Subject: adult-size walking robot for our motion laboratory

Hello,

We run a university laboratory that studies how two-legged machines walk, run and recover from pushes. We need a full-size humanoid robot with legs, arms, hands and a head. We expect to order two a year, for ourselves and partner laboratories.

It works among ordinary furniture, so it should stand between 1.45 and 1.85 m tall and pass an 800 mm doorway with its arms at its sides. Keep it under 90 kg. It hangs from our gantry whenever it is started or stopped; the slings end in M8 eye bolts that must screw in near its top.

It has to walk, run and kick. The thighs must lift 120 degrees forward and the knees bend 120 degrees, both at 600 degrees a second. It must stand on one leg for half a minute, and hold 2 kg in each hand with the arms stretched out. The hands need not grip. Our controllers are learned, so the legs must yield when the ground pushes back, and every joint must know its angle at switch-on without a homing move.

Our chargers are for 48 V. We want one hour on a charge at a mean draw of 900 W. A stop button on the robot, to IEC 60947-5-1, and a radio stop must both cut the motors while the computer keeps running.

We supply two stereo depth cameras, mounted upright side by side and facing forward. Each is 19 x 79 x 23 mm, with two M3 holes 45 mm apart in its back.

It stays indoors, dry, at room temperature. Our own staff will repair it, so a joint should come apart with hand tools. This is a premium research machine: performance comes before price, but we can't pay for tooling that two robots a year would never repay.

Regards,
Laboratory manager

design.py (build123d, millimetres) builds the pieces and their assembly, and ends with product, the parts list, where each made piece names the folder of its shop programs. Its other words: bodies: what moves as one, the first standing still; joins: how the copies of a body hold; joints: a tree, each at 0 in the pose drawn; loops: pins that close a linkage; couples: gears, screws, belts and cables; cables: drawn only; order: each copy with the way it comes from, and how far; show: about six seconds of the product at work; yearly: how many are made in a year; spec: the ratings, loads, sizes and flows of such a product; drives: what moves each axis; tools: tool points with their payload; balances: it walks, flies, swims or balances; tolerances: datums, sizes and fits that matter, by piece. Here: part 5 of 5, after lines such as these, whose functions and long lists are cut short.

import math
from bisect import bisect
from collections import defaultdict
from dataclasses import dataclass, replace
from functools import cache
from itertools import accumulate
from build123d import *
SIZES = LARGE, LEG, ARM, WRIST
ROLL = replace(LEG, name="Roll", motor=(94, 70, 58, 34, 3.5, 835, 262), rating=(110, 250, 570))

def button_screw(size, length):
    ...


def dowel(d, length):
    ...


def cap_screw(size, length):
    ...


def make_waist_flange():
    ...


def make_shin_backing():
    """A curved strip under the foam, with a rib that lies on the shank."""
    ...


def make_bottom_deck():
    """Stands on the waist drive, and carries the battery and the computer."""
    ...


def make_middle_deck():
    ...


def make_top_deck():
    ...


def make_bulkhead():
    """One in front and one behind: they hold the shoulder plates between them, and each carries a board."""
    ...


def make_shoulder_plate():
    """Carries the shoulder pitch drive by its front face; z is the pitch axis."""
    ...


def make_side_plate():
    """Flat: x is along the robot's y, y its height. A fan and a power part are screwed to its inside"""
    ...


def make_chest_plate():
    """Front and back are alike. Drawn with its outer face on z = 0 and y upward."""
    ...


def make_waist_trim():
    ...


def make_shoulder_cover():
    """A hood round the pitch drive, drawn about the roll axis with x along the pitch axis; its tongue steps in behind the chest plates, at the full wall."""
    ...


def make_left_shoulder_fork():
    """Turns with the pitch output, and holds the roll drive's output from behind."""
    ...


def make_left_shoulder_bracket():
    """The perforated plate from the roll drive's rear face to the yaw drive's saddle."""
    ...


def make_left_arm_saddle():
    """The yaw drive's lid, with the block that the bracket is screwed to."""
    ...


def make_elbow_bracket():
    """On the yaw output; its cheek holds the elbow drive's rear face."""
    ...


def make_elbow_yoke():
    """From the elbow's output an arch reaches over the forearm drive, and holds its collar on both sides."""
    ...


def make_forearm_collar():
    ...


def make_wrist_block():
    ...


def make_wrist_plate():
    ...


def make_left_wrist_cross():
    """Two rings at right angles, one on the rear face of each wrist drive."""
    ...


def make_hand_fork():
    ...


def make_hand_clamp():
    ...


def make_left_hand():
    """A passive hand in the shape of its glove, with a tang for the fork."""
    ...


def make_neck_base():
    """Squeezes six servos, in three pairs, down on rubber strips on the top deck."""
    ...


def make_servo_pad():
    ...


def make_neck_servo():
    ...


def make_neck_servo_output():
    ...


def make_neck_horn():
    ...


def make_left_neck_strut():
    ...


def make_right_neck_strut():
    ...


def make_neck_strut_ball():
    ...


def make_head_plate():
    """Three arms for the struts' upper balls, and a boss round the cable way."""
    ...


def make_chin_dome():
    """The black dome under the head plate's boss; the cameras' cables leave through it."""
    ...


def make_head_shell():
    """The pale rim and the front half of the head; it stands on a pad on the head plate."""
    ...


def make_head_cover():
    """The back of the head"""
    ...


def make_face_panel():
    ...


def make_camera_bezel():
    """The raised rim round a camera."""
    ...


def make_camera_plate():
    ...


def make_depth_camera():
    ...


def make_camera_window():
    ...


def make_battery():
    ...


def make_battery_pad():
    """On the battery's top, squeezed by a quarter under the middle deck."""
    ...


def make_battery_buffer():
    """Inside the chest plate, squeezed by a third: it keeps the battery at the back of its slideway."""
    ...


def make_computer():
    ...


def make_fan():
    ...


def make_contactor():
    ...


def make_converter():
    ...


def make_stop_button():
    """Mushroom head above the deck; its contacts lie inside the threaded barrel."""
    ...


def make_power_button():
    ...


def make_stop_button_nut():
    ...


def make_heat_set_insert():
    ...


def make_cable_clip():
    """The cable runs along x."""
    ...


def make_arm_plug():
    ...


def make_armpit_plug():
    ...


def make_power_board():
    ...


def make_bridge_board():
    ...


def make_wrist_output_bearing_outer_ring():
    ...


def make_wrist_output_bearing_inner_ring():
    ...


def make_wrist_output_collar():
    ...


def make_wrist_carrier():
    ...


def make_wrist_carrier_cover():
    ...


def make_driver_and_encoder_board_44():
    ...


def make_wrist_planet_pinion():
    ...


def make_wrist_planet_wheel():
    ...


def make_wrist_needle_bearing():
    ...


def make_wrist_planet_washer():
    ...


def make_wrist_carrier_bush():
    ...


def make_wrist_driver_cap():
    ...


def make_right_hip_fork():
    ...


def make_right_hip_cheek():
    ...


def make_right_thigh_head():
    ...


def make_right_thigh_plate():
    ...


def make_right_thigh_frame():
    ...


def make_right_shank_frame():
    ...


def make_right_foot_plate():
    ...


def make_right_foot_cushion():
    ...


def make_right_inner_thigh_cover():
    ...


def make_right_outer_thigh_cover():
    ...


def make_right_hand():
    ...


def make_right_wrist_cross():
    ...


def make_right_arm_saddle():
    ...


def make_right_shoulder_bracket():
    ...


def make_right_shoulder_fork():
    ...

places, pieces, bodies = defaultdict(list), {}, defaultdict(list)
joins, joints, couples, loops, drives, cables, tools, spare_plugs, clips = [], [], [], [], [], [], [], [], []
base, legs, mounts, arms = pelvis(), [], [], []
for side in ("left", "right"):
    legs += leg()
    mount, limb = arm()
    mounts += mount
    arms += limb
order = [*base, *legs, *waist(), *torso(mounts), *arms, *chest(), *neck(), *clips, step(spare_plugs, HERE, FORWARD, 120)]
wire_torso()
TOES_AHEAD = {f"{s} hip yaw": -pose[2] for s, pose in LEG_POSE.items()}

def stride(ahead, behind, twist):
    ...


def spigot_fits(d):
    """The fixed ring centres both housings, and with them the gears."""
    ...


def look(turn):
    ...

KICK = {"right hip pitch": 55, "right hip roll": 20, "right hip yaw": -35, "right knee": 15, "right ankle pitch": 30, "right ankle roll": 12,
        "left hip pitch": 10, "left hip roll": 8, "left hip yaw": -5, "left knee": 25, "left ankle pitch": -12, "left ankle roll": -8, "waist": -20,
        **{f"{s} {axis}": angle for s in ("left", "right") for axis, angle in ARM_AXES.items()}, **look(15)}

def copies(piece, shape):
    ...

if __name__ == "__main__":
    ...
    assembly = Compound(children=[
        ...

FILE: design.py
        *copies("Wrist output bearing outer ring", make_wrist_output_bearing_outer_ring()),  # Wrist output bearing outer ring
        *copies("Wrist output bearing inner ring", make_wrist_output_bearing_inner_ring()),  # Wrist output bearing inner ring
        *copies("Wrist output collar", make_wrist_output_collar()),  # Wrist output collar
        *copies("Dowel 2.5x7", dowel(2.5, 7)),  # Dowel 2.5x7
        *copies("Wrist carrier", make_wrist_carrier()),  # Wrist carrier
        *copies("Wrist carrier cover", make_wrist_carrier_cover()),  # Wrist carrier cover
        *copies("Wrist carrier bush", make_wrist_carrier_bush()),  # Wrist carrier bush
        *copies("Driver and encoder board 44", make_driver_and_encoder_board_44()),  # Driver and encoder board 44
        *copies("Wrist planet pinion", make_wrist_planet_pinion()),  # Wrist planet pinion
        *copies("Wrist planet wheel", make_wrist_planet_wheel()),  # Wrist planet wheel
        *copies("Wrist needle bearing", make_wrist_needle_bearing()),  # Wrist needle bearing
        *copies("Wrist planet washer", make_wrist_planet_washer()),  # Wrist planet washer
        *copies("Dowel 4x14", dowel(4, 14)),  # Dowel 4x14
        *copies("Screw M2.5x14", cap_screw(2.5, 14)),  # Screw M2.5x14
        *copies("Wrist green cap", make_wrist_driver_cap()),  # Wrist green cap
        *copies("Shoulder plate", make_shoulder_plate()),  # Shoulder plate
        *copies("Screw M3x14", cap_screw(3, 14)),  # Screw M3x14
        *copies("Forearm collar", make_forearm_collar()),  # Forearm collar
        *copies("Dowel 3x16", dowel(3, 16)),  # Dowel 3x16
        *copies("Screw M2.5x12", cap_screw(2.5, 12)),  # Screw M2.5x12
        *copies("Wrist black cap", make_wrist_driver_cap()),  # Wrist black cap
        *copies("Left hand", make_left_hand()),  # Left hand
        *copies("Left wrist cross", make_left_wrist_cross()),  # Left wrist cross
        *copies("Hand fork", make_hand_fork()),  # Hand fork
        *copies("Screw M3x12", cap_screw(3, 12)),  # Screw M3x12
        *copies("Hand clamp", make_hand_clamp()),  # Hand clamp
        *copies("Wrist plate", make_wrist_plate()),  # Wrist plate
        *copies("Screw M3x6", cap_screw(3, 6)),  # Screw M3x6
        *copies("Wrist block", make_wrist_block()),  # Wrist block
        *copies("Left arm saddle", make_left_arm_saddle()),  # Left arm saddle
        *copies("Elbow bracket", make_elbow_bracket()),  # Elbow bracket
        *copies("Screw M4x10", cap_screw(4, 10)),  # Screw M4x10
        *copies("Elbow yoke", make_elbow_yoke()),  # Elbow yoke
        *copies("Screw M4x16", cap_screw(4, 16)),  # Screw M4x16
        *copies("Left shoulder bracket", make_left_shoulder_bracket()),  # Left shoulder bracket
        *copies("Shoulder cover", make_shoulder_cover()),  # Shoulder cover
        *copies("Left shoulder fork", make_left_shoulder_fork()),  # Left shoulder fork
        *copies("Screw M4x12", cap_screw(4, 12)),  # Screw M4x12
        *copies("Arm plug", make_arm_plug()),  # Arm plug
        *copies("Cable clip", make_cable_clip()),  # Cable clip
        *copies("Armpit plug", make_armpit_plug()),  # Armpit plug
        *copies("Right hip fork", make_right_hip_fork()),  # Right hip fork
        *copies("Right hip cheek", make_right_hip_cheek()),  # Right hip cheek
        *copies("Right thigh head", make_right_thigh_head()),  # Right thigh head
        *copies("Right thigh plate", make_right_thigh_plate()),  # Right thigh plate
        *copies("Right thigh frame", make_right_thigh_frame()),  # Right thigh frame
        *copies("Right shank frame", make_right_shank_frame()),  # Right shank frame
        *copies("Right foot plate", make_right_foot_plate()),  # Right foot plate
        *copies("Right foot cushion", make_right_foot_cushion()),  # Right foot cushion
        *copies("Right shin backing", make_shin_backing()),  # Right shin backing
        *copies("Right inner thigh cover", make_right_inner_thigh_cover()),  # Right inner thigh cover
        *copies("Right outer thigh cover", make_right_outer_thigh_cover()),  # Right outer thigh cover
        *copies("Right hand", make_right_hand()),  # Right hand
        *copies("Right wrist cross", make_right_wrist_cross()),  # Right wrist cross
        *copies("Right arm saddle", make_right_arm_saddle()),  # Right arm saddle
        *copies("Right shoulder bracket", make_right_shoulder_bracket()),  # Right shoulder bracket
        *copies("Right shoulder fork", make_right_shoulder_fork()),  # Right shoulder fork
        *copies("Computer", make_computer()),  # Computer
        *copies("Bottom deck", make_bottom_deck()),  # Bottom deck
        *copies("Screw M4x14", cap_screw(4, 14)),  # Screw M4x14
        *copies("Waist trim", make_waist_trim()),  # Waist trim
        *copies("Screw M3x10", cap_screw(3, 10)),  # Screw M3x10
        *copies("Waist flange", make_waist_flange()),  # Waist flange
        *copies("Screw M5x12", cap_screw(5, 12)),  # Screw M5x12
        *copies("Screw M6x14", cap_screw(6, 14)),  # Screw M6x14
        *copies("Battery", make_battery()),  # Battery
        *copies("Battery pad", make_battery_pad()),  # Battery pad
        *copies("Fan", make_fan()),  # Fan
        *copies("Contactor", make_contactor()),  # Contactor
        *copies("Side plate", make_side_plate()),  # Side plate
        *copies("Button screw M4x10", button_screw(4, 10)),  # Button screw M4x10
        *copies("Converter", make_converter()),  # Converter
        *copies("Bulkhead", make_bulkhead()),  # Bulkhead
        *copies("Bridge board", make_bridge_board()),  # Bridge board
        *copies("Power board", make_power_board()),  # Power board
        *copies("Stop button", make_stop_button()),  # Stop button
        *copies("Power button", make_power_button()),  # Power button
        *copies("Stop button nut", make_stop_button_nut()),  # Stop button nut
        *copies("Top deck", make_top_deck()),  # Top deck
        *copies("Middle deck", make_middle_deck()),  # Middle deck
        *copies("Chest plate", make_chest_plate()),  # Chest plate
        *copies("Battery buffer", make_battery_buffer()),  # Battery buffer
        *copies("Button screw M4x8", button_screw(4, 8)),  # Button screw M4x8
        *copies("Neck servo", make_neck_servo()),  # Neck servo
        *copies("Neck servo output", make_neck_servo_output()),  # Neck servo output
        *copies("Left neck strut", make_left_neck_strut()),  # Left neck strut
        *copies("Neck strut ball", make_neck_strut_ball()),  # Neck strut ball
        *copies("Neck horn", make_neck_horn()),  # Neck horn
        *copies("Right neck strut", make_right_neck_strut()),  # Right neck strut
        *copies("Servo pad", make_servo_pad()),  # Servo pad
        *copies("Neck base", make_neck_base()),  # Neck base
        *copies("Head shell", make_head_shell()),  # Head shell
        *copies("Heat set insert", make_heat_set_insert()),  # Heat set insert
        *copies("Face panel", make_face_panel()),  # Face panel
        *copies("Camera bezel", make_camera_bezel()),  # Camera bezel
        *copies("Head plate", make_head_plate()),  # Head plate
        *copies("Chin dome", make_chin_dome()),  # Chin dome
        *copies("Depth camera", make_depth_camera()),  # Depth camera
        *copies("Camera window", make_camera_window()),  # Camera window
        *copies("Camera plate", make_camera_plate()),  # Camera plate
        *copies("Head cover", make_head_cover()),  # Head cover
    ])

product = {
    "name": "Research", "yearly": 2, "balances": True,
    "pieces": pieces, "bodies": dict(bodies), "joins": joins, "joints": joints, "loops": loops, "couples": couples, "drives": drives, "tools": tools,
    # 48 V motor rail: the battery (120 A, main fuse) through the contactor to the power board, whose five fused outlets feed a leg each (60 A),
    #   an arm each (15 A) and the waist (15 A). A bus lead, with power and a CAN pair, runs from each outlet to the first driver, and on from driver
    #   to driver with a keyed plug between each two. Legs: flat twin of 6 mm2 in silicone, drawn by its thickness. Arms and waist: 1.5 mm2 in PTFE,
    #   1 mm2 beyond the elbow. The last driver of each bus has its terminator bridged in. The plugs at the torso's boards are left out
    # Each motor: three phases and a thermistor to the driver board on its own rear wall; at peak 90 A at hip pitch and knee, 58 A at the hip roll, 41 A at the
    #   other leg drives, 16 A in the arm, 8 A at the wrist. Its encoder, the chip in that board's middle, counts 46 turns without power (a joint needs 14). No brakes.
    # 12 V rail: the converter (16 A), on the battery's second outlet (10 A fuse), to the computer and the bridge board (5 A), and on to the neck servos through a relay and,
    #   behind 1 A, to the fans, the receiver and the coil. The power button switches the converter.
    # Stop circuit: the stop button and the radio receiver's contact lie in series with the contactor's coil and with the precharge switch, so the drives drop
    #   and the computer stays on. The neck servos' relay, 10 A on the bridge board, has its coil in parallel with the contactor's and drops with it.
    #   The bridge reads that line and the volts on both sides of the contactor. Only on command does it charge the drivers through
    #   10 ohms and then close the contactor; a rail that stays up after a stop shows it a welded contact.
    # Charger and bench supply: the sockets at the armpits (15 A each) lead to the battery's charging port, on the far side of the contactor from the drives.
    # Data: computer to bridge board by Ethernet, bridge to power board by five CAN pairs, neck servos in a chain on the bridge's serial bus,
    #   cameras and inertial sensor to the computer by USB (5 V).
    "cables": cables, "order": order,
    "tolerances": {**{piece: fits for d in (*SIZES, ROLL) for piece, fits in spigot_fits(d).items() if piece in pieces},
                   "together": [*[[f"{d.name} carrier", f"{d.name} carrier cover"] for d in SIZES], ["Knee crank", "Crank cheek"],  # pin holes and bearing seats are finished in line
                                *[[f"{hand} {a}", f"{hand} {b}"] for hand in ("Left", "Right") for a, b in (("thigh plate", "thigh frame"), ("hip fork", "hip cheek"))]]},
    "spec": {"size": [None, None, 1650], "grams": 75000, "volts": 48, "watts": 900, "run_hours": 1},
    "show": [{"move": TOES_AHEAD, "seconds": 0.5}, {"move": {**stride("left", "right", 25), **look(-12)}, "seconds": 1.2},
             {"move": {**stride("right", "left", -25), **look(12)}, "seconds": 1.4}, {"move": KICK, "seconds": 1.5}, {"move": dict.fromkeys(KICK, 0), "seconds": 1.4}],
}
